Subject: Two-storey outdoor cat house

Hello,

We sell garden and pet goods, and our customers keep asking for a two-storey outdoor cat house for cats that live partly outside. We expect to sell 10,000 a year. It should look like a small boarded timber building.

It is for up to three cats of 5 kg each. Cats jump on everything, so any surface they can stand on must carry 15 kg, and the house must not tip when all three sit on one side. Each room needs a lying place of at least 400 x 220 mm. A cat cornered in either room needs a second way out. Doorways should be at least 140 mm wide and 180 mm high. They should keep the wind out, yet open to a push of 2 N from either side. Older cats must reach the upper room from outside in jumps of no more than 450 mm, with at least 150 mm of depth to land on.

The house stands outdoors all year, on a terrace or lawn, in rain, frost and sun. The rooms should stay dry, and the timber should be at least 70 mm off the ground. Everything has to fit on a patch of 850 x 800 mm, under a window sill 1 m high.

Owners want to see whether a cat is upstairs without opening anything. They must be able to reach a cat in either room, and carry the surfaces the cats lie on to the garden tap, all without tools.

It ships flat, in a carton no larger than 1000 x 700 mm across, and the buyer puts it together with a screwdriver. One person must be able to move it, so please keep it under 18 kg.

We can pay about 60 euros apiece, ex works. How you make it, and who supplies you, is up to you.

Kind regards

**Design reasoning**

**What the cats do to it**

Three cats make 15 kg, so I take 150 N at the worst place on every floor, perch, awning and the roof. In the sums below, "a cat" means this whole load. The hard case is a cat at the outer edge of a perch, which bends the perch and tries to tip the house.

Everything must stand on 850 x 800 mm. With a body of 540 x 520 mm there is room for perches on one side and an awning in front. The lower doorway goes in the front wall and the upper one in the right wall, above the perches. The left wall is for the owner and the rear stays closed.

**Perches that are also floors**

A perch could be a shelf on brackets. With the load 164 mm out from the wall, a 60 mm bracket pulls 150 x 164 / 60 = 410 N on screws that have at most 20 mm of frame to bite in. The floors have to come out for washing anyway, so I let each floor run out through a slot in the right wall and become the perch. The owner then draws out floor and perch as one piece.

Each floor slides on two cleats and under strips, the kickers, along both edges. On the lower floor, a cat 208 mm beyond the cleats' level tops lifts the inner end with 150 x 208 / 463 = 67 N, and the kickers hold it down. The upper floor also rests on the top of the lower right panel, which shortens its lever. A wing screw through the rear wall enters a notch in the floor's edge runner, so a leaping cat cannot push the floor out. Its tip reaches 8 mm into the notch, give or take the floor's 2 mm of side play. Eleven turns by hand free it.

The perches project 175 mm. The load then acts 164 mm outside the feet, which makes 25 Nm against about 160 N x 0.24 m = 38 Nm from the house's weight. A 300 mm perch would bring 43 Nm and tip it. The tops lie at 124 and 506 mm, so the jump between them is 382 mm. The upper perch is only 257 mm wide, against 476 mm below, which leaves open space to jump up through.

The second way out is a 190 x 157 mm hatch in the upper floor. In the middle it would leave strips of about 160 mm on each side, too narrow to lie on. Towards the front left it leaves about 260 mm along the whole rear.

**Floors that are light and stay flat**

Solid 18 mm floors and roof would add over 2 kg and break the 18 kg limit. I use 9 mm spruce boards on 15 mm battens, with a runner under each edge. With a cat at the lower perch's corner, the edge board and runner together have a section modulus of about 2,460 mm³: 150 x 208 / 2,460 = 12.7 MPa. Of the timber's 24 MPa I allow 24 x 0.7 / 1.3 = 12.9 MPa, for wet wood and a safety factor of 1.3; on 9 mm battens the corner would see 22 MPa. At the middle of the lower perch's edge, a 22 mm nosing and a 40 mm batten behind it share the load: 150 x 436 / 4 / 2,325 = 7 MPa. Inside, one batten alone sees 150 x 420 / 4 / 1,500 = 10.5 MPa, without help from the boards.

The upper perch's inner corner has a runner of its own, which goes back to the middle batten: 150 x 164 / 2,316 = 10.6 MPa. It cuts in two the batten that rests on the lower panel. If it stopped there, only the boards would carry its load inward.

Seven shiplapped boards make a floor. The five inner ones are fixed only along their middles, by a staple and a spot of glue at each batten, and swell into 3 mm seams. Seams of 1.5 mm would close: a board grows 64 x 14 / 480 = 1.9 mm. The edge boards are glued all over, because they carry the battens' load to the runners.

**Walls that may swell**

A single solid panel 480 mm wide would grow by about 14 mm between a dry store and a wet winter. Boards 59 mm wide grow about 2 mm each, into 3 mm seams covered by tongues. As drawn, though, a tongue meets the floor of its 7 mm groove after 1 mm, so these grooves must be cut 10 mm deep. They are 8 mm thick and stand in grooved frames of 20 mm timber. Rails end in stub tenons, and a screw through the upright pulls each shoulder tight.

The price decides the timber: painted spruce, not cedar or larch. It also keeps the shapes to a few planed sections and one board profile, cut to length. At 10,000 houses a year, moulding long lengths and drilling in jigs pays. Posts get stopped grooves from a router; rails get theirs in the moulder. Holes of 5 mm drain the grooves of the bottom rails and the right wall's level rails. Those of the middle and sill rails and of the doorway heads lead out through the weather face: straight down, the rails' would soak the boards below.

Above a row of short boards, the upper front wall is a 2 mm acrylic window, 480 x 207 mm in the clear, laser-cut, with a 28 mm hole for air. A spot of elastic sealant holds the middle of its foot to the sill, and its sides and top have room to move in their grooves. A small spruce hood, open below, keeps rain out of the hole.

**Ways in for cats and owner**

The doorways are 154 x 207 mm. A rigid flap needs a hinge, a stop and a frame. A curtain of soft 0.8 mm PVC, die-cut into three strips under an uncut band, is one cheap piece that opens both ways.

Each doorway has a felted plywood awning between two routed cheeks. A cat at one cheek's tip, 125 mm out, pulls 150 x 125 / 107 = 175 N on the upper screw, where 107 mm is the combined lever of both screws about the cheek's foot. That is why the cheeks are 126 mm tall: at half the height the pull would be 453 N, and I estimate that the screw holds 495 N. The screws are 4 x 60 mm, with 40 mm in the cheek.

For the owner, a hinged roof would open only the upper room. Two side doors open both. Each is a spruce frame round 6 mm plywood, since solid wood that wide would move too much. The upper door's plywood has an opening of 260 x 130 mm just above the bottom rail, with a 2 mm acrylic pane bonded over it in elastic sealant. They have bought butt hinges and barrel bolts, gaps of 2 to 4 mm all round and plywood corner blocks as stops.

**Roof and feet**

The roof falls 5 degrees to the rear. It is 6 mm plywood on 12 mm battens, which takes 40% less wood than a solid 18 mm deck. One die-cut sheet of felt folds round its edges and is bonded and stapled. Cleats underneath drop inside the walls, and four level screws fix them, so lifting by the eaves loads those screws in shear. Moulded EPDM caps keep the posts' end grain off wet ground.

**Order of assembly**

The factory builds the front and rear walls, two right panels, the left frame, the doors, floors and roof. At home the buyer screws on awnings and curtains, joins the side frames to the front and rear walls with 12 screws, drops in the roof and drives its four screws. Then the floors slide in and are locked, and the doors are hung.

**Check against the brief**

The model below still lacks the changes I call for, and all of them hold up its release.

- Patch and height: met, about 752 x 683 mm with the doors shut, and 902 mm high.
- Off the ground: met by the walls and floors, with 80 mm under the lowest cleats; missed by the four legs, whose ends stand 3 mm up in their rubber caps. The posts must end 70 mm up, on rigid plastic feet whose fixing has to be worked out.
- Doorways: met, 154 x 207 mm, and 187 mm under the awning's nose.
- Jumps and landing depth: met, 382 mm and 175 mm.
- Lying places: met, about 260 mm deep over more than 400 mm in the upper room; the lower floor is whole.
- Second way out: met by the hatch.
- Tipping: met, 25 against 38 Nm.
- 15 kg anywhere: to be tested. The lower perch's outer corner works out at 12.7 of the 12.9 MPa I allow. Planing tolerance can use that up, so the lower floor's runners must grow inward from 20 to 25 mm wide, and the cross battens between them become 10 mm shorter; this brings the corner to 10.6 MPa. The upper perch's inner corner, at 10.6 MPa, is still the least certain place, because its load passes through glued joints to the middle batten. The awning screws take 175 N against an estimated 495 N. Cats must try the way past the tall cheeks on the upper perch. The roof also needs a load test.
- 2 N push: to be tested; for a cat that bends all three strips at once I estimate 2.4 N if they were 1 mm thick, and so about 2.4 x 0.8³ = 1.2 N at 0.8 mm. Frost stiffens soft PVC, so the push has to be worked out from the chosen grade's stiffness in the cold, and measured there too.
- Wind at the doorways: to be tested; the curtains leave gaps of 2 to 3 mm, and thinner strips blow open more easily.
- Mass: about 16.3 kg by estimate without the new feet and the lips, to be weighed with them.
- Carton face: met. The largest panels are 544 x 880 mm and 613 x 595 mm.
- Screwdriver assembly: met; every joint made at home is a cross-recess screw, apart from the hand-turned wing screws.
- Seeing in: met. A cat curled up against the front wall can hide below the window, which starts 137 mm above the floor, but it shows through the upper door's pane, which is clear from 51 mm up. Reaching in and washing without tools: met by doors and floors. The bolts' sliding force is still to be measured.
- Dry rooms: missed in an exposed place. Driven rain can enter at the door gaps and the 5 mm slots over the perches. Closing them tight would jam swollen wood, so soft rubber lips must cover them, in the slots on the room side of the panels' drain holes; until then the house wants a sheltered spot. How the lips pass the doors' corner blocks and the sliding floors has to be worked out.
- Rain, frost and sun all year: not shown for the materials. The spruce lasts only as long as its paint, and thin zinc on screws, hinges and bolts rusts in time. Stainless steel or a heavier coating has to be chosen, and a repainting interval set.
- Price: not costed; material, fittings and working time have to be added up against the 60 euros before release. Spruce, few sections, one board profile, die-cut felt and curtains, and bought fittings serve it.

design.py (build123d, millimetres) builds the pieces and their assembly, and ends with product, the parts list, where each made piece names the folder of its shop programs. Its other words: bodies: what moves as one, the first standing still; joins: how the copies of a body hold; joints: a tree, each at 0 in the pose drawn; after: joints that move first; holds_by: the pair that keeps a setting, or hand, or load; stops: copies that meet at the end of a range; order: each copy with the way it comes from, and how far; show: about six seconds of the product at work; comes_out: pulls right out; limbs: a latch, tab or flap that bends as part of its piece; carries: the load of its use; yearly: how many are made in a year; spec: the ratings, loads, sizes and flows of such a product. Part 1 of 2:

FILE: design.py
"""Two-storey outdoor cat house: framed board walls, two slide-out floors with ledges, felted roof."""
from math import atan, cos, degrees, radians, tan

from build123d import *

# Body. The window wall is the front; the roof falls toward the rear.
WIDTH, DEPTH, HEIGHT, SLOPE = 540, 520, 880, 5
THICK, FACE, WIDE, EASE = 20, 30, 40, 1            # frame sections and their eased edges
SPAN = WIDTH - 2 * FACE                            # between the posts of one wall
SIDE = DEPTH - 2 * THICK                           # width of a side frame
SIDE_SPAN = SIDE - 2 * FACE
RAKED = FACE / cos(radians(SLOPE))                 # plumb height of a sloping rail
BOTTOM_Z, MIDDLE_Z, SILL_Z, TOP_Z = 85, 468, 613, 850   # undersides of the front rails

# Infill and joints
BOARD_T, PANE_T, PLY_T = 8, 2, 6                   # thicknesses
GROOVE, TENON, TENON_FIT, ROOM = 7, 6.5, 0.2, 1.5  # groove depth, stub tenon, room for swelling outdoors
BOARD_SLOT, PANE_SLOT, PLY_SLOT = BOARD_T + 0.6, PANE_T + 0.5, PLY_T + 0.4
PITCH, SEAM = 62, 3                                # wall boards
TONGUE, TONGUE_T, TONGUE_SLOT = 9, 2.5, 3
GAP = 1                                            # where one piece only has to clear another
BOARD_Y = (BOARD_SLOT - BOARD_T) / 2               # boards lie against the outer lips of their grooves
WEEP_D, WEEP_X = 5, (-150, 150)                    # drains under the grooves of the bottom and side rails
DRAIN_X = (-130, 130)                              # drains out of the middle and sill rails, beside the boards' glue
SCREW_Z = (FACE - GROOVE) / 2                      # middle of a side or door rail's tenon
VENT_D, HOOD_H, HOOD_WALL = 28, 44, 5              # the window's air hole and its hood
NOTCH_R, NOTCH_LAP = 5, 4                          # boards cut round a doorway

# Floors: planks on battens, each running out through the right wall as a ledge
FLOOR_Z = (100, 482)                               # undersides
FLOOR_W, PLANK, PLANK_T, PLANKS = SIDE - 4, 74, 9, 7
RIB_T = 15                                         # battens, runners and nosings
PLANK_PITCH = (FLOOR_W - PLANK) / (PLANKS - 1)
PLANK_SEAM = 3                                     # each plank swells into its own seams
LAP = PLANK - PLANK_PITCH + PLANK_SEAM             # the planks are shiplapped
PLANK_Y = [i * PLANK_PITCH - (FLOOR_W - PLANK) / 2 for i in range(PLANKS)]
INNER_X, STRIP_X, LEDGE_X, STEP_Y = THICK - WIDTH / 2, WIDTH / 2 + 15, WIDTH / 2 + 175, -19
LEDGE_R, STRIP_R, RUNNER, NOSING, SLOT_GAP = 20, 12, 20, 22, 5
STEP_R = 3                                         # the cutter rounds the upper ledge's inside corner
CROSS = 40                                         # cross battens
CROSS_X = (INNER_X + CROSS / 2, 0, STRIP_X - NOSING - CROSS / 2)
LEDGE_CROSS_X = LEDGE_X - NOSING - CROSS / 2       # one more backs the long lower nosing
HATCH_X, HATCH_CUT = (INNER_X + CROSS, -CROSS / 2), 30   # the cats' way between the storeys, and its notch in the front plank
LOCK_X, LOCK_Z, LOCK_NOTCH = -120, 4, (9, 12)      # a wing screw in the rear wall enters a notch in each floor's runner
LOCK_D, LOCK_L, LOCK_PITCH, LOCK_TURNS = 6, 30, 1, 11   # DIN 316 M6 x 30, and the turns that free the floor
NUT_D, NUT_L, NUT_FLANGE, NUT_T = 7.5, 9, 19, 1.5  # its T-nut, DIN 1624 M6
KICKER_Z = (BOTTOM_Z + WIDE, MIDDLE_Z + WIDE)      # strips over the floors' edges keep them from tipping
KICKER_W, KICKER_H, KICKER_LEAD, RAMP = 20, 15, 35, (14, 10)   # with the lead-ins of kicker and cleat
CLEAT_X, CLEAT_DROP = (-180, 0, 180), 5            # screws of the floor cleats
LOWER_Z, UPPER_Z = (z + RIB_T + PLANK_T + SLOT_GAP for z in FLOOR_Z)   # undersides of the right panels
SIDE_OPEN = FLOOR_Z[1] - LOWER_Z - 2 * FACE
REAR_TOP_Z = MIDDLE_Z + WIDE + SIDE_OPEN

# Doorways, curtains and awnings; heights are from the sill
WAY_W, WAY_H = 154, 207
WAY_U = (SIDE_SPAN - WAY_W) / 2                    # the upper doorway lies against the rear stile
CURTAIN_W, CURTAIN_T, CURTAIN_R, CURTAIN_GAP, SLIT, BAND = 150, 0.8, 2, 3, 2, 22
CURTAIN_X = (-CURTAIN_W / 3, 0, CURTAIN_W / 3)
CURTAIN_GRADE = "soft PVC-P strip, 75 Shore A, frost-proof"
CLAMP_W, CLAMP_T = 18, 6                           # lath over the curtain's band
CHEEK_X, CHEEK_Z = (WAY_W + FACE) / 2, 225
CHEEK_T, CHEEK_L, CHEEK_H, CHEEK_TIP, CHEEK_R, CHEEK_EASE = 15, 127, 126, 25, 3, 2
OGEE, FALL, DECK_DROP, DECK_L, FELT_T = (30, 105), 10, 12, 121, 1.5
DECK_W = 2 * (CHEEK_X - CHEEK_T / 2 + GROOVE) - GAP
DECK_T = PLY_T + 2 * FELT_T
DECK_SLOT = DECK_T + GAP
DECK_BRADS, BRAD_SUNK = (30, 75), 0.5              # sunk brads pin the deck through the cheeks
CHEEK_SCREWS = (28, 96)                            # below the cheek's top

# Roof
ROOF_W, ROOF_D, FOLD_R = 606, 588, 2
BATTEN_T, EAVE, VERGE, HEM, FELT_TAB = 12, 80, 55, 18, 20
ROOF_T = BATTEN_T + PLY_T
ROOF_CLEAT_W, ROOF_CLEAT_H, ROOF_FIT = 25, 27, 0.5  # cleats under the roof drop inside the walls
ROOF_CLEAT_Y = {-1: (ROOF_CLEAT_W - SIDE) / 2, 1: (SIDE - ROOF_CLEAT_W) / 2 - ROOF_FIT}
ROOF_SCREW_X = (-190, 0, 190)                      # screws down through the deck into the cleats
ROOF_CLEAT_X, ROOF_CLEAT_DROP = (-150, 150), 16    # level screws between cleats and top rails
EAVE_STAPLES, VERGE_STAPLES, STAPLE_PITCH = 6, 5, 115   # through the felt's hem

# Access doors in the left wall, with their fittings
DOOR_GAP, HINGE_INSET = 3, 70
DOOR_W, GAP_U = SIDE_SPAN - 2 * DOOR_GAP, (SIDE_SPAN - DOOR_GAP) / 2
LEFT_Z = (LOWER_Z - FACE, UPPER_Z - FACE)          # undersides of the left frame's level rails
DOOR_Z = (LOWER_Z + DOOR_GAP, UPPER_Z + DOOR_GAP)
DOOR_H = LEFT_Z[1] - DOOR_GAP - DOOR_Z[0]
HINGE_Z = (DOOR_Z[0] + HINGE_INSET, DOOR_Z[0] + DOOR_H - HINGE_INSET, 580, 750)
BOLT_Z = (DOOR_Z[0] + DOOR_H / 2, 675)
LEAF_T, LEAF_W, LEAF_H, KNUCKLE_R, FIX = 1.5, 20, 50, 3, 14
BOLT_R, BOLT_Y, BOLT_THROW, KNOB_X = 3, 5.5, 14, 20
CASE_X, KEEPER_X, PLATE_H, BOLT_FIX, BOLT_FIX_Z = (2, 52), (-3, -19), 26, (11, 43), 9   # from the door's gap
PANEL_Y = (PLY_SLOT - PLY_T) / 2                   # the panel is glued to the outer lip of its groove
PAD_T, PAD_H = (THICK - PLY_SLOT) / 2, 50          # a pad on the panel carries the bolt's inner end
PAD_RELIEF = 2.5                                   # depth of the blind holes in the panel behind the pad
VIEW_W, VIEW_H, VIEW_LAP = 260, 130, 12            # opening in the upper door's panel, and the pane's lap round it
BLOCK, BLOCK_T, BLOCK_TIP, BLOCK_U, BLOCK_TOP = 70, 12, 6, 232, 870
BLOCK_HOLES = ((9, 24), (9, 44))
CLEAR_X = INNER_X + BLOCK_T + GAP                  # kickers and roof cleats begin beside the corner blocks

# Foot caps
CAP_W, CAP_D, CAP_H = 34, 24, 21
CAP_FLOOR, CAP_GRIP, BEAD, BEAD_H, BEAD_Z = 3, 1.2, 0.3, 2, 14   # stretch over the leg, and a gripping ring

# Screws by diameter and length, and their pilot and clearance drills
RAIL_SCREW, WALL_SCREW, CLEAT_SCREW, HINGE_SCREW = (3.5, 50), (3.5, 40), (3.5, 45), (3, 16)
AWNING_SCREW, BOLT_SCREW, BLOCK_SCREW, CURTAIN_SCREW = (4, 60), (3, 12), (3.5, 25), (2.9, 19)
DRILLS = {4: (3, 4.5), 3.5: (2.5, 4), 3: (2, 3.5), 2.9: (2, 3.5)}
FRONT_RAIL_Z = (100, MIDDLE_Z + WIDE / 2, SILL_Z + FACE / 2, 870)
REAR_RAIL_Z = (*FRONT_RAIL_Z[:2], 824)
FRONT_RIGHT_Z, FRONT_LEFT_Z = (178, 441, 559, 834), (158, 805)
REAR_RIGHT_Z, REAR_LEFT_Z = (*FRONT_RIGHT_Z[:3], 792), (FRONT_LEFT_Z[0], 780)
FRAME_SCREW_DROP = 14                              # below the left frame's top corners

# Routed grooves of the uprights: width, then the heights of the centres of their round ends
FRONT_GROOVES = ((BOARD_SLOT, BOTTOM_Z + GROOVE, SILL_Z + FACE - GROOVE), (PANE_SLOT, SILL_Z, TOP_Z + FACE),
                 (BOARD_SLOT, TOP_Z + GROOVE, HEIGHT + GROOVE))
REAR_GROOVES = ((BOARD_SLOT, BOTTOM_Z + GROOVE, REAR_TOP_Z + WIDE),)
WAY_GROOVES = ((BOARD_SLOT, UPPER_Z - GROOVE, UPPER_Z + FACE - GROOVE),
               (BOARD_SLOT, UPPER_Z + FACE + WAY_H + GROOVE, REAR_TOP_Z + WIDE))

X, Y, Z = Vector(1, 0, 0), Vector(0, 1, 0), Vector(0, 0, 1)
ON = (Align.CENTER, Align.CENTER, Align.MIN)
CUT = Mode.SUBTRACT
FLIP = Rot(0, 0, 180)
ROOF_UP = Z.rotate(Axis.X, -SLOPE)


def roof(y):
    """Height of the wall tops."""
    return HEIGHT - (y + DEPTH / 2) * tan(radians(SLOPE))


def door_top(y):
    return roof(y) - RAKED - DOOR_GAP


def board_u(i, span):
    """Where board i of a row begins."""
    return span / 2 - (round(span / PITCH) - i) * PITCH


# ---- Features shared by the wooden pieces

def facing(at, normal):
    return Plane(at, z_dir=normal).location


def pilots(places, screw, through):
    """Pilot holes for a screw that first passes through so much of another piece."""
    if places:
        with Locations(*places):
            Hole(DRILLS[screw[0]][0] / 2, screw[1] - through + 0.5)


def countersinks(places, screw):
    with Locations(*places):
        CounterSinkHole(DRILLS[screw[0]][1] / 2, screw[0], WIDE, counter_sink_angle=90)


def weeps():
    with Locations(*[(x, 0) for x in WEEP_X]):
        Hole(WEEP_D / 2)


def drains(top, places=DRAIN_X):
    """Lead the groove of an edge so high out through the weather face, clear of the boards below."""
    with Locations(*[facing((x, -THICK / 2, top - GROOVE), -Y) for x in places]):
        Hole(WEEP_D / 2, THICK / 2 + 2)


def crosscut(at, out, slot=0):
    """Cuts an end square to out; for a slot it leaves a stub tenon beyond the shoulder."""
    split(bisect_by=Plane(Vector(at) + out * (TENON if slot else 0), z_dir=out), keep=Keep.BOTTOM)
    if slot:
        with Locations(Plane(at, x_dir=Y, z_dir=out)), GridLocations(slot - TENON_FIT + THICK, 0, 2, 1):
            Box(THICK, 4 * WIDE, WIDE, align=ON, mode=CUT)


def haunch(span, z, ends=(-1, 1)):
    """Sets tenons back from the edge at z, to clear the round end of a routed groove."""
    with Locations(*[(end * (span / 2 + TENON), 0, z) for end in ends]):
        Box(2 * TENON, THICK, 2 * GROOVE, mode=CUT)


def section(width, low=0, high=0, bevel=0):
    """Moulded frame section, with a groove of the given width in either edge."""
    rise = THICK / 2 * tan(radians(bevel))
    with BuildSketch() as s:
        Polygon((-THICK / 2, 0), (THICK / 2, 0), (THICK / 2, width - rise), (-THICK / 2, width + rise), align=None)
        chamfer(s.vertices(), EASE)
        for slot, edge in ((low, 0), (high, width)):
            if slot:
                with Locations((0, edge)):
                    Rectangle(slot, 2 * GROOVE, mode=CUT)
    return s.sketch


def rail(span, profile, slot=BOARD_SLOT, lean=0):
    """A rail along x, with its shoulders span apart."""
    extrude(Plane.YZ * profile, span, both=True)
    for out in (X.rotate(Axis.Y, -lean), -X.rotate(Axis.Y, -lean)):
        crosscut(out * span / 2, out, slot)


def upright(height, slot=0, top=Z, start=0):
    """A post or stile along z, its back edge at x = 0 and its grooved edge toward +x."""
    extrude(Plane((0, 0, start), x_dir=-Y, z_dir=Z) * section(FACE, high=slot), height + WIDE - start, dir=Z)
    crosscut((0, 0, height), top)


def rout(grooves, base):
    """Stopped grooves in an upright whose foot stands at base."""
    for width, low, high in grooves:
        with BuildSketch(Plane((FACE, 0, (low + high) / 2 - base), x_dir=Z, z_dir=X)) as s:
            SlotCenterToCenter(high - low, width)
        extrude(s.sketch, -GROOVE, mode=CUT)


def raked(end):
    """Normal of the sloping top of a side wall's front (-1) or rear (1) stile."""
    return Z.rotate(Axis.Y, -end * SLOPE)


def fitting_pilots(gap, away, end, heights, base):
    """For bolts at the front (-1) or hinges at the rear (1), on an upright with the door's gap at x = gap."""
    x, dz, screw = (FIX, FIX, HINGE_SCREW) if end > 0 else (BOLT_FIX[0], BOLT_FIX_Z, BOLT_SCREW)
    pilots([facing((gap + away * x, -end * THICK / 2, z + d - base), Y * -end) for z in heights for d in (-dz, dz)], screw, LEAF_T)


def end_pilots(span, z):
    """Pilots along a rail, through both its tenons."""
    pilots([facing(out * (span / 2 + TENON) + Z * z, out) for out in (X, -X)], RAIL_SCREW, FACE - TENON)


def rail_countersinks(heights, base):
    countersinks([facing((0, 0, z - base), -X) for z in heights], RAIL_SCREW)


def raked_pilots(top, span, height):
    """Level pilots in both tenons of a sloping rail whose middle is top high."""
    level = Rot(0, -SLOPE, 0) * Pos(0, 0, RAKED - top)
    pilots([level * facing((end * (span / 2 + TENON), 0, height(end)[-1]), X * end) for end in (-1, 1)], RAIL_SCREW, FACE - TENON)


# ---- Front and rear walls

def post(side, end, grooves, rail_z, wall_z):
    """Corner post on the left (-1) or right (1), at the front (-1) or rear (1)."""
    with BuildPart() as p:
        upright(roof(end * (DEPTH - THICK) / 2) - CAP_FLOOR, top=Z.rotate(Axis.X, side * SLOPE))
        rout(grooves, CAP_FLOOR)
        rail_countersinks(rail_z, CAP_FLOOR)
        out = Y * -side * end
        countersinks([facing(out * THICK / 2 + (THICK / 2, 0, z - CAP_FLOOR), out) for z in wall_z], WALL_SCREW)
    return p.part


def make_front_left_post():
    return post(-1, -1, FRONT_GROOVES, FRONT_RAIL_Z, FRONT_LEFT_Z)


def make_front_right_post():
    return post(1, -1, FRONT_GROOVES, FRONT_RAIL_Z, FRONT_RIGHT_Z)


def make_rear_left_post():
    return post(-1, 1, REAR_GROOVES, REAR_RAIL_Z, REAR_LEFT_Z)


def make_rear_right_post():
    return post(1, 1, REAR_GROOVES, REAR_RAIL_Z, REAR_RIGHT_Z)


def wall_rail(profile, screw_z):
    rail(SPAN, profile)
    end_pilots(SPAN, screw_z)


def cleat_pilots(z):
    pilots([facing((x, THICK / 2, z - CLEAT_DROP), Y) for x in CLEAT_X], CLEAT_SCREW, FACE)


def make_bottom_rail():
    with BuildPart() as p:
        wall_rail(section(WIDE, high=BOARD_SLOT), FRONT_RAIL_Z[0] - BOTTOM_Z)
        haunch(SPAN, 0)
        cleat_pilots(FLOOR_Z[0] - BOTTOM_Z)
        weeps()
    return p.part


def make_middle_rail():
    with BuildPart() as p:
        wall_rail(section(WIDE, BOARD_SLOT, BOARD_SLOT), WIDE / 2)
        cleat_pilots(FLOOR_Z[1] - MIDDLE_Z)
        drains(WIDE)
    return p.part


def nut_seat(storey):
    return facing((-LOCK_X, THICK / 2, FLOOR_Z[storey] + LOCK_Z - (BOTTOM_Z, MIDDLE_Z)[storey]), Y)


def lock_rail(plain, storey):
    """A rear rail, bored for the T-nut of the floor's wing screw; the cleat covers the rim of its sunk flange."""
    with BuildPart() as p:
        add(plain)
        with Locations(nut_seat(storey)):
            CounterBoreHole(NUT_D / 2, (NUT_FLANGE + GAP) / 2, NUT_T)
    return p.part


def make_rear_bottom_rail():
    return lock_rail(make_bottom_rail(), 0)


def make_rear_middle_rail():
    return lock_rail(make_middle_rail(), 1)


def make_sill_rail():
    with BuildPart() as p:
        wall_rail(section(FACE, BOARD_SLOT, PANE_SLOT), FACE / 2)
        drains(FACE)
        haunch(SPAN, FACE)
    return p.part


def top_rail(end, base, slot, screw_z):
    """Its top edge is bevelled to the roof."""
    wall_rail(section(roof(end * (DEPTH - THICK) / 2) - base, low=slot, bevel=SLOPE), screw_z - base)


def roof_fixings(end, base):
    """Where the roof's level screws pass the rearward face of a top rail."""
    return [facing((x, THICK / 2, roof(ROOF_CLEAT_Y[end]) - ROOF_CLEAT_DROP - base), Y) for x in ROOF_CLEAT_X]


def make_front_top_rail():
    with BuildPart() as p:
        top_rail(-1, TOP_Z, PANE_SLOT, FRONT_RAIL_Z[-1])
        haunch(SPAN, 0)
        pilots(roof_fixings(-1, TOP_Z), WALL_SCREW, ROOF_CLEAT_W)
    return p.part


def make_rear_top_rail():
    with BuildPart() as p:
        top_rail(1, REAR_TOP_Z, BOARD_SLOT, REAR_RAIL_Z[-1])
        countersinks(roof_fixings(1, REAR_TOP_Z), WALL_SCREW)
    return p.part


def make_floor_cleat():
    """A ramp leads the floor on; it has one at each end, so that it fits either wall."""
    end, (run, drop) = SPAN / 2, RAMP
    with BuildPart() as p:
        with BuildSketch(Plane.XZ):
            Polygon((-end, -THICK), (end, -THICK), (end, -drop), (end - run, 0), (run - end, 0), (-end, -drop), align=None)
        extrude(amount=-FACE)
        countersinks([facing((x, FACE, -CLEAT_DROP), Y) for x in CLEAT_X], CLEAT_SCREW)
    return p.part


def kicker(length):
    """Glued into the corner between a rail and its boards; the end that meets the floor is undercut."""
    with BuildPart() as p:
        Box(length, KICKER_W, KICKER_H, align=(Align.MIN, Align.CENTER, Align.MIN))
        crosscut((length, 0, KICKER_H), -Z.rotate(Axis.Y, -KICKER_LEAD))
    return p.part


def make_kicker():
    return kicker(-2 * CLEAR_X)


def make_short_kicker():   # one at each side of the lower doorway
    return kicker(-CLEAR_X - WAY_W / 2 - FACE)


def make_window():
    """It stands on the floor of the sill's groove, with room at its sides and top."""
    clear = TOP_Z - SILL_Z - FACE
    with BuildPart() as p:
        with BuildSketch():
            Rectangle(SPAN + 2 * (GROOVE - ROOM), clear + 2 * GROOVE - ROOM, align=(Align.CENTER, Align.MIN))
            with Locations((0, GROOVE + clear / 2)):
                Circle(VENT_D / 2, mode=CUT)
        extrude(amount=PANE_T)
    return p.part


def make_vent_hood():
    """Bonded to the window over its air hole, and open below; y = 0 is the pane."""
    with BuildPart() as p:
        Box(WIDE, THICK, HOOD_H, align=(Align.CENTER, Align.MAX, Align.CENTER))
        with Locations((0, 0, -HOOD_WALL)):
            Box(WIDE - 2 * HOOD_WALL, 2 * (THICK - HOOD_WALL), HOOD_H, mode=CUT)
    return p.part


def make_foot_cap():
    with BuildPart() as p:
        with BuildSketch(Plane.XY.offset(CAP_H)):
            RectangleRounded(CAP_W, CAP_D, 2)
        extrude(amount=-CAP_H, taper=1)
        fillet(p.faces().sort_by(Axis.Z)[0].edges(), 1)
        with BuildSketch(Plane.XY.offset(CAP_FLOOR)):
            RectangleRounded(FACE - CAP_GRIP, THICK - CAP_GRIP, EASE)
        extrude(amount=CAP_H, mode=CUT)
        with BuildSketch(Plane.XY.offset(BEAD_Z)):
            Rectangle(FACE, THICK)
            RectangleRounded(FACE - CAP_GRIP - 2 * BEAD, THICK - CAP_GRIP - 2 * BEAD, EASE, mode=CUT)
        extrude(amount=BEAD_H)
    return p.part


# ---- Wall boards

def board(clear, starts=0, closes=False, lean=0, way=None):
    """Tongued and grooved board for an opening so high. The boards that start and close a span are housed
    in the uprights at full thickness; way is the middle of a doorway that notches it."""
    length, housed = clear + 2 * GROOVE - ROOM, GROOVE - GAP
    left = -starts / 2 - housed - board_u(0, starts) if starts else SEAM / 2
    right = PITCH + housed if closes else PITCH - SEAM / 2
    with BuildPart() as p:
        with BuildSketch():
            with Locations((right, 0)):
                Rectangle(right - left, BOARD_T, align=(Align.MAX, Align.CENTER))
                if not closes:
                    Rectangle(2 * TONGUE, TONGUE_T)
            if not starts:
                with Locations((left, 0)):
                    Rectangle(2 * (TONGUE - SEAM + GAP), TONGUE_SLOT, mode=CUT)
        extrude(amount=length + FACE)
        crosscut((0, 0, length), Z.rotate(Axis.Y, -lean))
        if way is not None:
            with BuildSketch(Plane.XZ), Locations((way, GROOVE - ROOM / 2)):
                RectangleRounded(WAY_W + 2 * (FACE - NOTCH_LAP), 2 * (WAY_H + FACE - NOTCH_LAP), NOTCH_R)
            extrude(amount=BOARD_T, both=True, mode=CUT)
    return p.part


LOWER_OPEN, SHORT_OPEN = MIDDLE_Z - BOTTOM_Z - WIDE, SILL_Z - MIDDLE_Z - WIDE
HEAD_TOP = WAY_H + FACE


def make_lower_board():
    return board(LOWER_OPEN)


def make_lower_starter_board():
    return board(LOWER_OPEN, SPAN)


def make_lower_closing_board():
    return board(LOWER_OPEN, closes=True)

def make_left_notched_board():
    return board(LOWER_OPEN, way=-board_u(2, SPAN))


def make_right_notched_board():
    return board(LOWER_OPEN, way=-board_u(5, SPAN))


def make_overdoor_board():
    return board(LOWER_OPEN - HEAD_TOP)


def make_short_board():
    return board(SHORT_OPEN)


def make_short_starter_board():
    return board(SHORT_OPEN, SPAN)


def make_short_closing_board():
    return board(SHORT_OPEN, closes=True)


def make_side_board():
    return board(SIDE_OPEN)


def make_side_starter_board():
    return board(SIDE_OPEN, SIDE_SPAN)


def make_side_closing_board():
    return board(SIDE_OPEN, closes=True)


def make_rear_starter_board():
    return board(SIDE_OPEN, SPAN)


def raked_foot(i):
    """The upper right panel's boards count from the rear; the first three stand on the doorway's head."""
    return UPPER_Z + FACE + (HEAD_TOP if i < 3 else 0)


def raked_board(i):
    u = board_u(i, SIDE_SPAN)
    return board(roof(-u) - RAKED - raked_foot(i), SIDE_SPAN if i == 0 else 0, i == 6, SLOPE, -WAY_U - u if i == 3 else None)


def make_raked_board_a():
    return raked_board(0)


def make_raked_board_b():
    return raked_board(1)


def make_raked_board_c():
    return raked_board(2)


def make_raked_board_d():
    return raked_board(3)


def make_raked_board_e():
    return raked_board(4)


def make_raked_board_f():
    return raked_board(5)


def make_raked_board_g():
    return raked_board(6)


# ---- Right panels

def wall_pilots(heights, base):
    pilots([facing((0, 0, z - base), -X) for z in heights], WALL_SCREW, THICK)


def cheek_countersinks(face, sill):
    countersinks([facing((FACE / 2, face * THICK / 2, sill + CHEEK_Z - d), Y * face) for d in CHEEK_SCREWS], AWNING_SCREW)

def panel_screw_z(end, storey=1):
    """Each rail is screwed through the stile's back edge, which the post covers"""
    return (LOWER_Z, UPPER_Z)[storey] + SCREW_Z, (roof(end * SIDE_SPAN / 2) if storey else FLOOR_Z[1]) - SCREW_Z


def make_lower_stile():
    with BuildPart() as p:
        upright(FLOOR_Z[1] - LOWER_Z, BOARD_SLOT)
        wall_pilots(FRONT_RIGHT_Z[:2], LOWER_Z)
        rail_countersinks(panel_screw_z(-1, 0), LOWER_Z)
    return p.part


def make_upper_front_stile():
    with BuildPart() as p:
        upright(roof(-SIDE / 2) - UPPER_Z, BOARD_SLOT, raked(-1))
        wall_pilots(FRONT_RIGHT_Z[2:], UPPER_Z)
        rail_countersinks(panel_screw_z(-1), UPPER_Z)
    return p.part


def make_upper_rear_stile():
    """It is also the rear jamb of the upper doorway."""
    with BuildPart() as p:
        upright(roof(SIDE / 2) - UPPER_Z, top=raked(1))
        rout(WAY_GROOVES, UPPER_Z)
        wall_pilots(REAR_RIGHT_Z[2:], UPPER_Z)
        rail_countersinks(panel_screw_z(1), UPPER_Z)
        cheek_countersinks(-1, FACE)
    return p.part


def make_side_rail():
    with BuildPart() as p:
        rail(SIDE_SPAN, section(FACE, high=BOARD_SLOT))
        end_pilots(SIDE_SPAN, SCREW_Z)
        weeps()
    return p.part


def make_raked_rail():
    with BuildPart() as p:
        rail(SIDE_SPAN, section(FACE, low=BOARD_SLOT), lean=SLOPE)
        raked_pilots(roof(0), SIDE_SPAN, panel_screw_z)
    return p.part


# ---- Doorways, curtains and awnings

def jamb(inside):
    with BuildPart() as p:
        upright(WAY_H, BOARD_SLOT, Z.rotate(Axis.Y, -45), -FACE)
        crosscut((0, 0, 0), -Z, BOARD_SLOT)
        cheek_countersinks(inside, 0)
    return p.part


def make_left_jamb():
    return jamb(-1)


def make_right_jamb():
    return jamb(1)


def head():
    extrude(Plane.YZ * section(FACE, high=BOARD_SLOT), WAY_W, both=True)
    crosscut((-WAY_W / 2, 0, 0), -X.rotate(Axis.Y, -45))
    pilots([facing((x, THICK / 2, BAND / 2), Y) for x in CURTAIN_X], CURTAIN_SCREW, CURTAIN_T + CLAMP_T)
    drains(FACE, CURTAIN_X[::2])


def make_lower_head():
    with BuildPart() as p:
        head()
        crosscut((WAY_W / 2, 0, 0), X.rotate(Axis.Y, 45))
    return p.part


def make_upper_head():
    with BuildPart() as p:
        head()
        crosscut((WAY_W / 2, 0, 0), X, BOARD_SLOT)
        haunch(WAY_W, 0, (1,))
    return p.part


def make_threshold():
    """Fills the rail's groove between the jambs"""
    with BuildPart() as p:
        Box(WAY_W, BOARD_SLOT - TENON_FIT, GROOVE, align=ON)
    return p.part


def make_curtain():
    """Three strips under an uncut band; y = 0 is the underside of the doorway's head."""
    with BuildPart() as p:
        with BuildSketch():
            with Locations((0, BAND)):
                RectangleRounded(CURTAIN_W, BAND + WAY_H - CURTAIN_GAP, CURTAIN_R, align=(Align.CENTER, Align.MAX))
            with Locations((0, -WAY_H / 2)), GridLocations(CURTAIN_W / 3, 0, 2, 1):
                SlotOverall(WAY_H, SLIT, rotation=90, mode=CUT)
            with Locations(*[(x, BAND / 2) for x in CURTAIN_X]):
                Circle(DRILLS[CURTAIN_SCREW[0]][1] / 2, mode=CUT)
        extrude(amount=CURTAIN_T)
    return p.part


def make_curtain_lath():
    with BuildPart() as p:
        Box(CURTAIN_W, CLAMP_W, CLAMP_T, align=ON)
        with Locations(*[(x, 0) for x in CURTAIN_X]):
            Hole(DRILLS[CURTAIN_SCREW[0]][1] / 2)
    return p.part


# On a cheek: the middle planes of the groove, and of the deck that lies on its lower side
SLOT, DECK = (Pos(0, -drop / cos(radians(FALL))) * Rot(0, 0, -FALL) for drop in (DECK_DROP, DECK_DROP + GAP / 2))
TO_WALL = -X.rotate(Axis.Z, FALL)


def cheek_outline():
    """Bracket with a falling top and an ogee underside; the wall is at x = 0."""
    tip = X.rotate(Axis.Z, -FALL) * CHEEK_L
    chin = tip - Y.rotate(Axis.Z, -FALL) * CHEEK_TIP
    low, high = Vector(OGEE[0], -CHEEK_H), Vector(OGEE[1], chin.Y)
    with BuildSketch() as s:
        with BuildLine():
            Polyline(low, (0, -CHEEK_H), (0, 0), tip, chin, high)
            TangentArc(high, (low + high) / 2, tangent=-X)
            TangentArc(low, (low + high) / 2, tangent=X)
        make_face()
        fillet(s.vertices().sort_by(Axis.X)[-2:], CHEEK_R)
    return s.sketch


def cheek(inner):
    """The deck's groove is in the face toward inner."""
    with BuildPart() as p:
        extrude(cheek_outline(), CHEEK_T / 2, both=True)
        fillet([e for f in p.faces().filter_by(Plane.XY) for e in f.edges() if e.center().X > 1], CHEEK_EASE)
        with Locations(SLOT * Pos(0, 0, inner * CHEEK_T / 2)):
            Box(3 * CHEEK_L, DECK_SLOT, 2 * GROOVE, mode=CUT)
        pilots([facing((0, -d, 0), -X) for d in CHEEK_SCREWS], AWNING_SCREW, THICK)
    return p.part


def make_left_cheek():
    return cheek(-1)


def make_right_cheek():
    return cheek(1)


def make_awning_deck():
    """Its back edge is bevelled to lie tight on the doorway's head."""
    with BuildPart() as p:
        Box(2 * DECK_L, PLY_T, DECK_W)
        crosscut((0, 0, 0), TO_WALL)
    return p.part


def make_awning_felt():
    """Folded round the deck's nose; the awning's screws press its ends against the head."""
    with BuildPart() as p:
        with BuildSketch():
            SlotCenterToCenter(2 * DECK_L, DECK_T)
            SlotCenterToCenter(2 * DECK_L, PLY_T, mode=CUT)
        extrude(amount=DECK_W / 2, both=True)
        crosscut((0, 0, 0), TO_WALL)
    return p.part


# ---- Left frame and access doors

def frame_screw_z(end):
    return (*[z + FACE / 2 for z in LEFT_Z], roof(end * SIDE_SPAN / 2) - FRAME_SCREW_DROP)


def mortises(end):
    top = roof(end * SIDE_SPAN / 2)
    return ((BOARD_SLOT, LEFT_Z[0] - GROOVE, LOWER_Z - GROOVE), (BOARD_SLOT, LEFT_Z[1] + GROOVE, UPPER_Z - GROOVE),
            (BOARD_SLOT, top - RAKED - GAP, top + GROOVE))


# Corner blocks stop the doors: front or rear, height of the corner, up or down
BLOCKS = [(end, z + GAP, 1) for z in KICKER_Z for end in (-1, 1)] + [(-1, BLOCK_TOP, -1)]


def left_stile(end, wall_z, fitting_z):
    base = LEFT_Z[0]
    with BuildPart() as p:
        upright(roof(end * SIDE / 2) - base, top=raked(end))
        wall_pilots(wall_z, base)
        rout(mortises(end), base)
        rail_countersinks(frame_screw_z(end), base)
        fitting_pilots(SIDE / 2 - GAP_U, -1, end, fitting_z, base)
        pilots([facing((SIDE / 2 - BLOCK_U + a, end * THICK / 2, z + up * b - base), Y * end)
                for at, z, up in BLOCKS if at == end for a, b in BLOCK_HOLES], BLOCK_SCREW, BLOCK_T)
    return p.part


def make_left_front_stile():
    return left_stile(-1, FRONT_LEFT_Z, BOLT_Z)


def make_left_rear_stile():
    return left_stile(1, REAR_LEFT_Z, HINGE_Z)


def make_left_rail():
    """Its top falls outward, to shed what runs off the door."""
    with BuildPart() as p:
        rail(SIDE_SPAN, section(FACE, bevel=SLOPE))
        haunch(SIDE_SPAN, 0)
        haunch(SIDE_SPAN, FACE)
        end_pilots(SIDE_SPAN, FACE / 2)
    return p.part


def make_left_top_rail():
    with BuildPart() as p:
        rail(SIDE_SPAN, section(FACE), lean=SLOPE)
        raked_pilots(roof(0), SIDE_SPAN, frame_screw_z)
    return p.part


def make_corner_block():
    with BuildPart() as p:
        with BuildSketch():
            Polygon((0, 0), (BLOCK, 0), (BLOCK, BLOCK_TIP), (BLOCK_TIP, BLOCK), (0, BLOCK), align=None)
        extrude(amount=BLOCK_T / 2, both=True)
        with Locations(*BLOCK_HOLES):
            Hole(DRILLS[BLOCK_SCREW[0]][1] / 2)
    return p.part


def door_screw_z(end, storey=1):
    top = door_top(end * (DOOR_W / 2 - FACE)) if storey else DOOR_Z[0] + DOOR_H
    return DOOR_Z[storey] + SCREW_Z, top - SCREW_Z


def door_stile(storey, end, fitting_z):
    with BuildPart() as p:
        if storey:
            upright(door_top(end * DOOR_W / 2) - DOOR_Z[1], PLY_SLOT, raked(end))
        else:
            upright(DOOR_H, PLY_SLOT)
        fitting_pilots(-DOOR_GAP / 2, 1, end, fitting_z, DOOR_Z[storey])
        rail_countersinks(door_screw_z(end, storey), DOOR_Z[storey])
    return p.part


def make_lower_bolt_stile():
    return door_stile(0, -1, BOLT_Z[:1])


def make_lower_hinge_stile():
    return door_stile(0, 1, HINGE_Z[:2])


def make_upper_bolt_stile():
    return door_stile(1, -1, BOLT_Z[1:])


def make_upper_hinge_stile():
    return door_stile(1, 1, HINGE_Z[2:])


def make_door_rail():
    with BuildPart() as p:
        rail(DOOR_W - 2 * FACE, section(FACE, high=PLY_SLOT), PLY_SLOT)
        end_pilots(DOOR_W - 2 * FACE, SCREW_Z)
    return p.part


def make_raked_door_rail():
    with BuildPart() as p:
        rail(DOOR_W - 2 * FACE, section(FACE, low=PLY_SLOT), PLY_SLOT, SLOPE)
        raked_pilots(door_top(0), DOOR_W - 2 * FACE, door_screw_z)
    return p.part


def door_panel(storey, clear, lean=0):
    height, bolt_z = clear + 2 * GROOVE - ROOM, BOLT_Z[storey] - DOOR_Z[storey] - FACE + GROOVE
    with BuildPart() as p:
        Box(DOOR_W - 2 * (FACE - GROOVE + ROOM), PLY_T, height + FACE, align=ON)
        crosscut((0, 0, height), Z.rotate(Axis.Y, lean))
        with Locations(*[facing((BOLT_FIX[1] - GAP_U, PLY_T / 2, bolt_z + d), Y) for d in (-BOLT_FIX_Z, BOLT_FIX_Z)]):
            Hole(DRILLS[BOLT_SCREW[0]][1] / 2, PAD_RELIEF)   # room for the points of the pad's screws
    return p.part


def make_lower_door_panel():
    return door_panel(0, DOOR_H - 2 * FACE)


def make_upper_door_panel():
    with BuildPart() as p:
        add(door_panel(1, door_top(0) - RAKED - DOOR_Z[1] - FACE, SLOPE))
        with Locations((0, 0, GROOVE + GAP + VIEW_LAP)):
            Box(VIEW_W, 2 * PLY_T, VIEW_H, align=ON, mode=CUT)
    return p.part


def make_door_pane():
    """Bonded over the opening in the upper door's panel, on the weather side."""
    with BuildPart() as p:
        Box(VIEW_W + 2 * VIEW_LAP, PANE_T, VIEW_H + 2 * VIEW_LAP, align=(Align.CENTER, Align.MIN, Align.MIN))
    return p.part


def make_bolt_pad():
    with BuildPart() as p:
        Box(FACE, PAD_T, PAD_H, align=(Align.MIN, Align.MAX, Align.CENTER))
        pilots([facing((BOLT_FIX[1] - FACE - DOOR_GAP / 2, 0, d), Y) for d in (-BOLT_FIX_Z, BOLT_FIX_Z)], BOLT_SCREW, LEAF_T)
    return p.part


# ---- Floors

def laps(sides):
    """Rebates of the shiplap: under a plank's front edge (-1), and on top of its rear edge (1)."""
    for side in sides:
        with Locations((0, side * PLANK / 2, (1 + side) * PLANK_T / 2)):
            Box(2 * (LEDGE_X - INNER_X), 2 * LAP, PLANK_T, mode=CUT)


def slat(length, width, front_r=0, rear_r=0, lapped=(), notch=None, thick=PLANK_T):
    """Floor timber from x = 0, with the corners of its far end rounded; a notch (x, width, depth) lies in its rear edge."""
    with BuildPart() as p:
        with BuildSketch() as s:
            Rectangle(length, width, align=(Align.MIN, Align.CENTER))
            for radius, y in ((front_r, -width / 2), (rear_r, width / 2)):
                if radius:
                    fillet(s.vertices().sort_by_distance((length, y))[0], radius)
            if notch:
                with Locations((notch[0] - INNER_X, width / 2)):
                    RectangleRounded(notch[1], 2 * notch[2], STEP_R, mode=CUT)
        extrude(amount=thick)
        laps(lapped)
    return p.part


def rib(length, width, front_r=0, rear_r=0, notch=None):
    """Timber under the planks."""
    return slat(length, width, front_r, rear_r, notch=notch, thick=RIB_T)


def make_plank():
    return slat(LEDGE_X - INNER_X, PLANK, lapped=(-1, 1))


def make_corner_plank():
    return slat(LEDGE_X - INNER_X, PLANK, LEDGE_R, lapped=[1])


def make_short_plank():
    """It begins at the hatch."""
    return slat(STRIP_X - HATCH_X[1], PLANK, lapped=(-1, 1))


def make_short_corner_plank():
    return slat(STRIP_X - INNER_X, PLANK, STRIP_R, lapped=[1], notch=(sum(HATCH_X) / 2, HATCH_X[1] - HATCH_X[0], HATCH_CUT))


def make_step_plank():
    """The upper ledge widens within this plank."""
    with BuildPart() as p:
        with BuildSketch() as s:
            Rectangle(LEDGE_X - INNER_X, PLANK, align=(Align.MIN, Align.CENTER))
            with Locations((STRIP_X - INNER_X, STEP_Y)):
                RectangleRounded(LEDGE_X, PLANK, STEP_R, align=(Align.MIN, Align.MAX), mode=CUT)
            fillet(s.vertices().sort_by_distance((LEDGE_X - INNER_X, STEP_Y))[0], LEDGE_R)
        extrude(amount=PLANK_T)
        laps((-1, 1))
    return p.part


def make_runner():
    return rib(LEDGE_X - NOSING - INNER_X, RUNNER, notch=(LOCK_X, *LOCK_NOTCH))


def make_short_runner():
    return rib(STRIP_X - NOSING - INNER_X, RUNNER)


def make_step_runner():
    """It runs from the middle batten to the upper ledge's nosing."""
    return rib(LEDGE_X - NOSING - CROSS / 2, RUNNER)


def make_cross_batten():
    return rib(FLOOR_W - 2 * RUNNER, CROSS)


def make_front_half_batten():   # these two lie on either side of the step runner
    return rib(FLOOR_W / 2 - RUNNER + STEP_Y, CROSS)


def make_rear_half_batten():
    return rib(FLOOR_W / 2 - 2 * RUNNER - STEP_Y, CROSS)


def make_lower_nosing():
    return rib(NOSING, FLOOR_W, LEDGE_R, LEDGE_R)


def make_upper_nosing():
    return rib(NOSING, FLOOR_W / 2 - STEP_Y, LEDGE_R, LEDGE_R)


def make_strip_nosing():
    return rib(NOSING, FLOOR_W / 2 + STEP_Y, STRIP_R)


# ---- Roof; z = 0 is the underside of its battens

def roof_screws(end, z):
    return [Pos(x, ROOF_CLEAT_Y[end] / cos(radians(SLOPE)), z) for x in ROOF_SCREW_X]


def make_roof_deck():
    with BuildPart() as p:
        Box(ROOF_W, ROOF_D, PLY_T, align=ON)
        countersinks(roof_screws(-1, PLY_T) + roof_screws(1, PLY_T), WALL_SCREW)
    return p.part


def eave_batten(end):
    with BuildPart() as p:
        with Locations((0, end * (ROOF_D - EAVE) / 2)):
            Box(ROOF_W, EAVE, BATTEN_T, align=ON)
        with Locations(*roof_screws(end, BATTEN_T)):
            Hole(DRILLS[WALL_SCREW[0]][1] / 2)
    return p.part


def make_front_batten():
    return eave_batten(-1)


def make_rear_batten():
    return eave_batten(1)


def make_verge_batten():
    with BuildPart() as p:
        Box(VERGE, ROOF_D - 2 * EAVE, BATTEN_T, align=ON)
    return p.part


def roof_cleat():
    """Glued and screwed under an eave batten. It sets the roof in place between the walls."""
    w, rise = ROOF_CLEAT_W / 2, ROOF_CLEAT_W / 2 * tan(radians(SLOPE))
    with BuildSketch(Plane.YZ.offset(CLEAR_X)) as s:
        Polygon((-w, -ROOF_CLEAT_H), (w, -ROOF_CLEAT_H), (w, -rise), (-w, rise), align=None)
    extrude(s.sketch, -INNER_X - GAP - CLEAR_X)
    pilots([facing((x, 0, 0), ROOF_UP) for x in ROOF_SCREW_X], WALL_SCREW, ROOF_T)


CLEAT_FIXINGS = [facing((x, ROOF_CLEAT_W / 2, -ROOF_CLEAT_DROP), Y) for x in ROOF_CLEAT_X]


def make_front_roof_cleat():   # screwed to its rail from inside
    with BuildPart() as p:
        roof_cleat()
        countersinks(CLEAT_FIXINGS, WALL_SCREW)
    return p.part


def make_rear_roof_cleat():   # screwed through its rail from outside
    with BuildPart() as p:
        roof_cleat()
        pilots(CLEAT_FIXINGS, WALL_SCREW, THICK)
    return p.part


def felt_wrap(width):
    """Section of the felt across a roof so wide, from hem to hem."""
    with BuildSketch() as s:
        with Locations((0, ROOF_T / 2)):
            RectangleRounded(width + 2 * (FOLD_R + FELT_T), ROOF_T + 2 * FELT_T, FOLD_R + FELT_T)
            RectangleRounded(width + 2 * FOLD_R, ROOF_T, FOLD_R, mode=CUT)
        Rectangle(width - 2 * HEM, ROOF_T, mode=CUT)
    return s.sketch

def make_roof_felt():
    """One notched sheet, folded down the edges and stapled under the battens. Tabs of the eaves turn the corners
    behind the verges, bedded in the bitumen that bonds the sheet."""
    with BuildPart() as p:   # the grit is left smooth
        extrude(Plane.XZ * felt_wrap(ROOF_W), ROOF_D / 2, both=True)
        with GridLocations(0, ROOF_D, 1, 2):
            Box(ROOF_W, 2 * (HEM + GAP), ROOF_T, mode=CUT)
        extrude(Plane.YZ * felt_wrap(ROOF_D), ROOF_W / 2 - FOLD_R, both=True)
        with BuildSketch(Plane.XY.offset(FOLD_R)):
            RectangleRounded(ROOF_W + 2 * FELT_T, ROOF_D + 2 * (FOLD_R + FELT_T), FOLD_R + FELT_T)
            RectangleRounded(ROOF_W, ROOF_D + 2 * FOLD_R, FOLD_R, mode=CUT)
            Rectangle(2 * ROOF_W, ROOF_D - 2 * FELT_TAB, mode=CUT)
        extrude(amount=ROOF_T - 2 * FOLD_R)
    return p.part


# ---- Bought parts

def cross_recess(d, top):
    for turn in (0, 90):
        with BuildSketch(Plane.XZ.rotated((0, 0, turn))) as s:
            Polygon((-0.55 * d, top), (0, top - 0.6 * d), (0.55 * d, top), align=None)
        extrude(s.sketch, 0.11 * d, both=True, mode=CUT)


def make_wood_screw(d, length):
    with BuildPart() as p:
        with BuildSketch(Plane.XZ):
            Polygon((0, 0), (0, -length), (0.15, -length), (d / 2, 1.2 * d - length), (d / 2, -d / 2), (d, 0), align=None)
        revolve()
        cross_recess(d, 0)
    return p.part


def make_pan_screw(d, length):
    with BuildPart() as p:
        with BuildSketch(Plane.XZ) as s:
            Polygon((0, 0.83 * d), (0, -length), (0.1 * d, -length), (d / 2, 0.8 * d - length), (d / 2, 0),
                    (0.95 * d, 0), (0.95 * d, 0.83 * d), align=None)
            fillet(s.vertices().sort_by_distance((d, d))[0], 0.35 * d)
        revolve()
        cross_recess(d, 0.83 * d)
    return p.part


def make_staple(length=15):
    with BuildPart() as p:
        Box(6, 1, length, align=(Align.CENTER, Align.CENTER, Align.MAX))
        with Locations((0, 0, -1)):
            Box(4, 1, length, align=(Align.CENTER, Align.CENTER, Align.MAX), mode=CUT)
    return p.part


def make_brad():
    with BuildPart() as p:
        with BuildSketch(Plane.XZ):
            Polygon((0, 0), (0, -25), (0.6, -24), (0.6, -1), (1, -1), (1, 0), align=None)
        revolve()
    return p.part


def make_lock_screw():
    with BuildPart() as p:
        with BuildSketch(Plane.XZ):
            Polygon((0, 8), (0, -LOCK_L), (LOCK_D / 2 - 1, -LOCK_L), (LOCK_D / 2, 1 - LOCK_L), (LOCK_D / 2, 0), (6.5, 0), (5, 8), align=None)
        revolve()
        with BuildSketch(Plane.XZ):
            for side in (-1, 1):
                SlotCenterPoint((side * 8, 8.5), (side * 11, 11), 10)
        extrude(amount=1.2, both=True)
    return p.part


def make_lock_nut():
    with BuildPart() as p:   # its four prongs are left off
        for d, length in ((NUT_FLANGE, NUT_T), (NUT_D, NUT_L)):
            Cylinder(d / 2, length, align=(Align.CENTER, Align.CENTER, Align.MAX))
        Hole(LOCK_D / 2)
    return p.part


def fitting_plate(x0, x1, height, holes, dz):
    """Base of a hinge leaf, bolt or keeper; y = 0 is the wood and x = 0 the door's gap."""
    with Locations(((x0 + x1) / 2, LEAF_T / 2, 0)):
        Box(abs(x1 - x0), LEAF_T, height)
    countersinks(plate_screws(holes, dz), HINGE_SCREW)


def plate_screws(holes, dz):
    return [facing((x, LEAF_T, z), Y) for x in holes for z in (-dz, dz)]


def make_frame_leaf():
    with BuildPart() as p:
        fitting_plate(0, LEAF_W, LEAF_H, [FIX], FIX)
        with Locations((0, KNUCKLE_R, 0)):
            Cylinder(KNUCKLE_R, LEAF_H)
            Box(2 * KNUCKLE_R + 1, 2 * KNUCKLE_R + 1, LEAF_H / 2 + 0.2, mode=CUT)
            Cylinder(KNUCKLE_R - LEAF_T, LEAF_H)
    return p.part


def make_door_leaf():
    with BuildPart() as p:
        fitting_plate(0, -LEAF_W, LEAF_H, [-FIX], FIX)
        with Locations((0, KNUCKLE_R, 0)):
            Cylinder(KNUCKLE_R, LEAF_H / 2)
            Cylinder(KNUCKLE_R - LEAF_T + 0.05, LEAF_H, mode=CUT)
            with Locations((0, 0, LEAF_H / 2), (0, 0, -LEAF_H / 2)):
                Box(2 * KNUCKLE_R + 1, 2 * KNUCKLE_R + 1, LEAF_H / 2, mode=CUT)
    return p.part

def barrel(x0, x1, play):
    with Locations(facing(((x0 + x1) / 2, BOLT_Y, 0), X)):
        Cylinder(BOLT_R + play + 1.2, abs(x1 - x0))
        Cylinder(BOLT_R + play, abs(x1 - x0), mode=CUT)


def make_bolt_case():
    with BuildPart() as p:
        fitting_plate(*CASE_X, PLATE_H, BOLT_FIX, BOLT_FIX_Z)
        barrel(*CASE_X, 0.1)
        with BuildSketch(Plane((KNOB_X + BOLT_THROW / 2, BOLT_Y, 0), x_dir=X, z_dir=Y)):
            SlotOverall(BOLT_THROW + 4, 4.2)
        extrude(amount=2 * BOLT_R, mode=CUT)
    return p.part


def make_bolt():
    with BuildPart() as p:
        with Locations(facing((1 - BOLT_THROW, BOLT_Y, 0), X)):
            Cylinder(BOLT_R, CASE_X[1] + BOLT_THROW - 2, align=ON)
        chamfer(p.edges().filter_by(GeomType.CIRCLE), 1)
        with Locations(facing((KNOB_X, BOLT_Y, 0), Y)):
            Cylinder(2, 12, align=ON)
            with Locations((0, 0, 12)):
                Sphere(4)
    return p.part


def make_keeper():
    with BuildPart() as p:
        fitting_plate(*KEEPER_X, PLATE_H, [-BOLT_FIX[0]], BOLT_FIX_Z)
        barrel(*KEEPER_X, 0.9)
    return p.part


# ---- Places. In a wall's frame x runs along the wall and y through it.
FRONT, REAR = (Pos(0, end * (DEPTH - THICK) / 2) for end in (-1, 1))
LEFT, RIGHT = (Pos(side * (WIDTH - THICK) / 2, 0) * Rot(0, 0, 90) for side in (-1, 1))
WALLS = (FRONT, REAR * FLIP)
WAYS = (FRONT * Pos(0, 0, BOTTOM_Z + WIDE), RIGHT * Pos(WAY_U, 0, UPPER_Z + FACE))
CURTAINS = [way * Pos(0, THICK / 2 + CURTAIN_T, WAY_H) * Rot(90, 0, 0) for way in WAYS]
FLOORS = [Pos(0, 0, z) for z in FLOOR_Z]
ROOF = Pos(0, 0, roof(0)) * Rot(-SLOPE, 0, 0)
HINGES = [LEFT * Pos(GAP_U, THICK / 2, z) for z in HINGE_Z]
BOLTS = [LEFT * Pos(-GAP_U, THICK / 2, z) for z in BOLT_Z]
CLEATS = [wall * Pos(0, THICK / 2, z) for wall in WALLS for z in FLOOR_Z]
ROOF_CLEATS = {end: Pos(0, y, roof(y)) for end, y in ROOF_CLEAT_Y.items()}
LOCKS = [(LOCK_X, DEPTH / 2, z + LOCK_Z) for z in FLOOR_Z]
KICKER_Y = (DEPTH - THICK - BOARD_T - KICKER_W) / 2 + BOARD_Y
KICKED = [(-1, 0, (0, 1, 6, 7)), (-1, 1, range(8)), (1, 0, range(8)), (1, 1, range(8))]   # wall, storey and boards behind the kickers
HEM_SPOTS = [*GridLocations(STAPLE_PITCH, ROOF_D - HEM, EAVE_STAPLES, 2), *GridLocations(ROOF_W - HEM, STAPLE_PITCH, 2, VERGE_STAPLES)]
UPTURN = Pos(0, 0, PLANK_T) * Rot(180, 0, 0)
STAPLE_SPOTS = ([(x, y) for x in (*CROSS_X, LEDGE_X - NOSING / 2) for y in PLANK_Y]
                + [(x, side * (FLOOR_W - RUNNER) / 2) for x in CROSS_X[::2] for side in (-1, 1)])
LOWER_STAPLES = STAPLE_SPOTS + [(LEDGE_CROSS_X, y) for y in PLANK_Y]
UPPER_STAPLES = ([(STRIP_X - NOSING / 2 if x > STRIP_X and y < STEP_Y else x, y) for x, y in STAPLE_SPOTS
                  if (x > HATCH_X[0] or y not in PLANK_Y[1:3]) and (x, y) != (CROSS_X[2], PLANK_Y[3])]
                 + [(x, STEP_Y + RUNNER / 2) for x in (CROSS_X[2] / 2, CROSS_X[2], (STRIP_X + LEDGE_X) / 2)])


def stand(wall, u, z):
    """An upright with its back edge at u and its groove toward the wall's middle."""
    return wall * Pos(u, 0, z) * Rot(0, 0, 180 if u > 0 else 0)


def row(wall, span, z, boards, out=-1):
    """The boards' feet stand clear of the groove's floor; out is the weather side."""
    return [wall * Pos(board_u(i, span), out * BOARD_Y, z - GROOVE + ROOM / 2) for i in boards]


def rear_row(storey, boards):
    return row(REAR, SPAN, KICKER_Z[storey], boards, 1)


def raked_row(i):
    return row(RIGHT * FLIP, SIDE_SPAN, raked_foot(i), [i], 1)[0]


def sloping(wall, top):
    return wall * Pos(0, 0, top - RAKED) * Rot(0, SLOPE, 0)


def awning(way, x):
    return way * Plane((x, -THICK / 2, CHEEK_Z), x_dir=-Y, z_dir=-X).location


def planks(floor, which, x=INNER_X):
    return [floor * Pos(x, PLANK_Y[i], RIB_T) for i in which]


def block_at(end, z, up):
    return LEFT * Plane((end * BLOCK_U, -(THICK + BLOCK_T) / 2, z), x_dir=X * -end, z_dir=Y * end * up).location


if __name__ == "__main__":
    def copies(piece, places):
        return [place * piece for place in places]

    rail_screw, wall_screw, cleat_screw, hinge_screw, bolt_screw = (
        make_wood_screw(*s) for s in (RAIL_SCREW, WALL_SCREW, CLEAT_SCREW, HINGE_SCREW, BOLT_SCREW))
    assembly = Compound(children=[
        stand(FRONT, -WIDTH / 2, CAP_FLOOR) * make_front_left_post(),  # Front left post-1
        stand(FRONT, WIDTH / 2, CAP_FLOOR) * make_front_right_post(),  # Front right post-1
        stand(REAR, -WIDTH / 2, CAP_FLOOR) * make_rear_left_post(),  # Rear left post-1
        stand(REAR, WIDTH / 2, CAP_FLOOR) * make_rear_right_post(),  # Rear right post-1
        *copies(make_foot_cap(), [w * Pos(s * (WIDTH - FACE) / 2, 0) for w in (FRONT, REAR) for s in (-1, 1)]),  # Foot cap
        FRONT * Pos(0, 0, BOTTOM_Z) * make_bottom_rail(),  # Bottom rail-1
        FRONT * Pos(0, 0, MIDDLE_Z) * make_middle_rail(),  # Middle rail-1
        WALLS[1] * Pos(0, 0, BOTTOM_Z) * make_rear_bottom_rail(),  # Rear bottom rail-1
        WALLS[1] * Pos(0, 0, MIDDLE_Z) * make_rear_middle_rail(),  # Rear middle rail-1
        FRONT * Pos(0, 0, SILL_Z) * make_sill_rail(),  # Sill rail-1
        FRONT * Pos(0, 0, TOP_Z) * make_front_top_rail(),  # Front top rail-1
        REAR * Pos(0, 0, REAR_TOP_Z) * make_rear_top_rail(),  # Rear top rail-1
        FRONT * Pos(0, PANE_T / 2, SILL_Z + FACE - GROOVE) * Rot(90, 0, 0) * make_window(),  # Window-1
        FRONT * Pos(0, -PANE_T / 2, (SILL_Z + FACE + TOP_Z) / 2) * make_vent_hood(),  # Vent hood-1
        *copies(make_floor_cleat(), CLEATS),  # Floor cleat
        *copies(make_kicker(), [Pos(CLEAR_X, end * KICKER_Y, KICKER_Z[i]) for end, i, _ in KICKED[1:]]),  # Kicker
        *copies(make_short_kicker(), [Pos(x, -KICKER_Y, KICKER_Z[0]) for x in (CLEAR_X, WAY_W / 2 + FACE)]),  # Short kicker
        *copies(make_lower_starter_board(), row(FRONT, SPAN, BOTTOM_Z + WIDE, [0]) + rear_row(0, [0])),  # Lower starter board
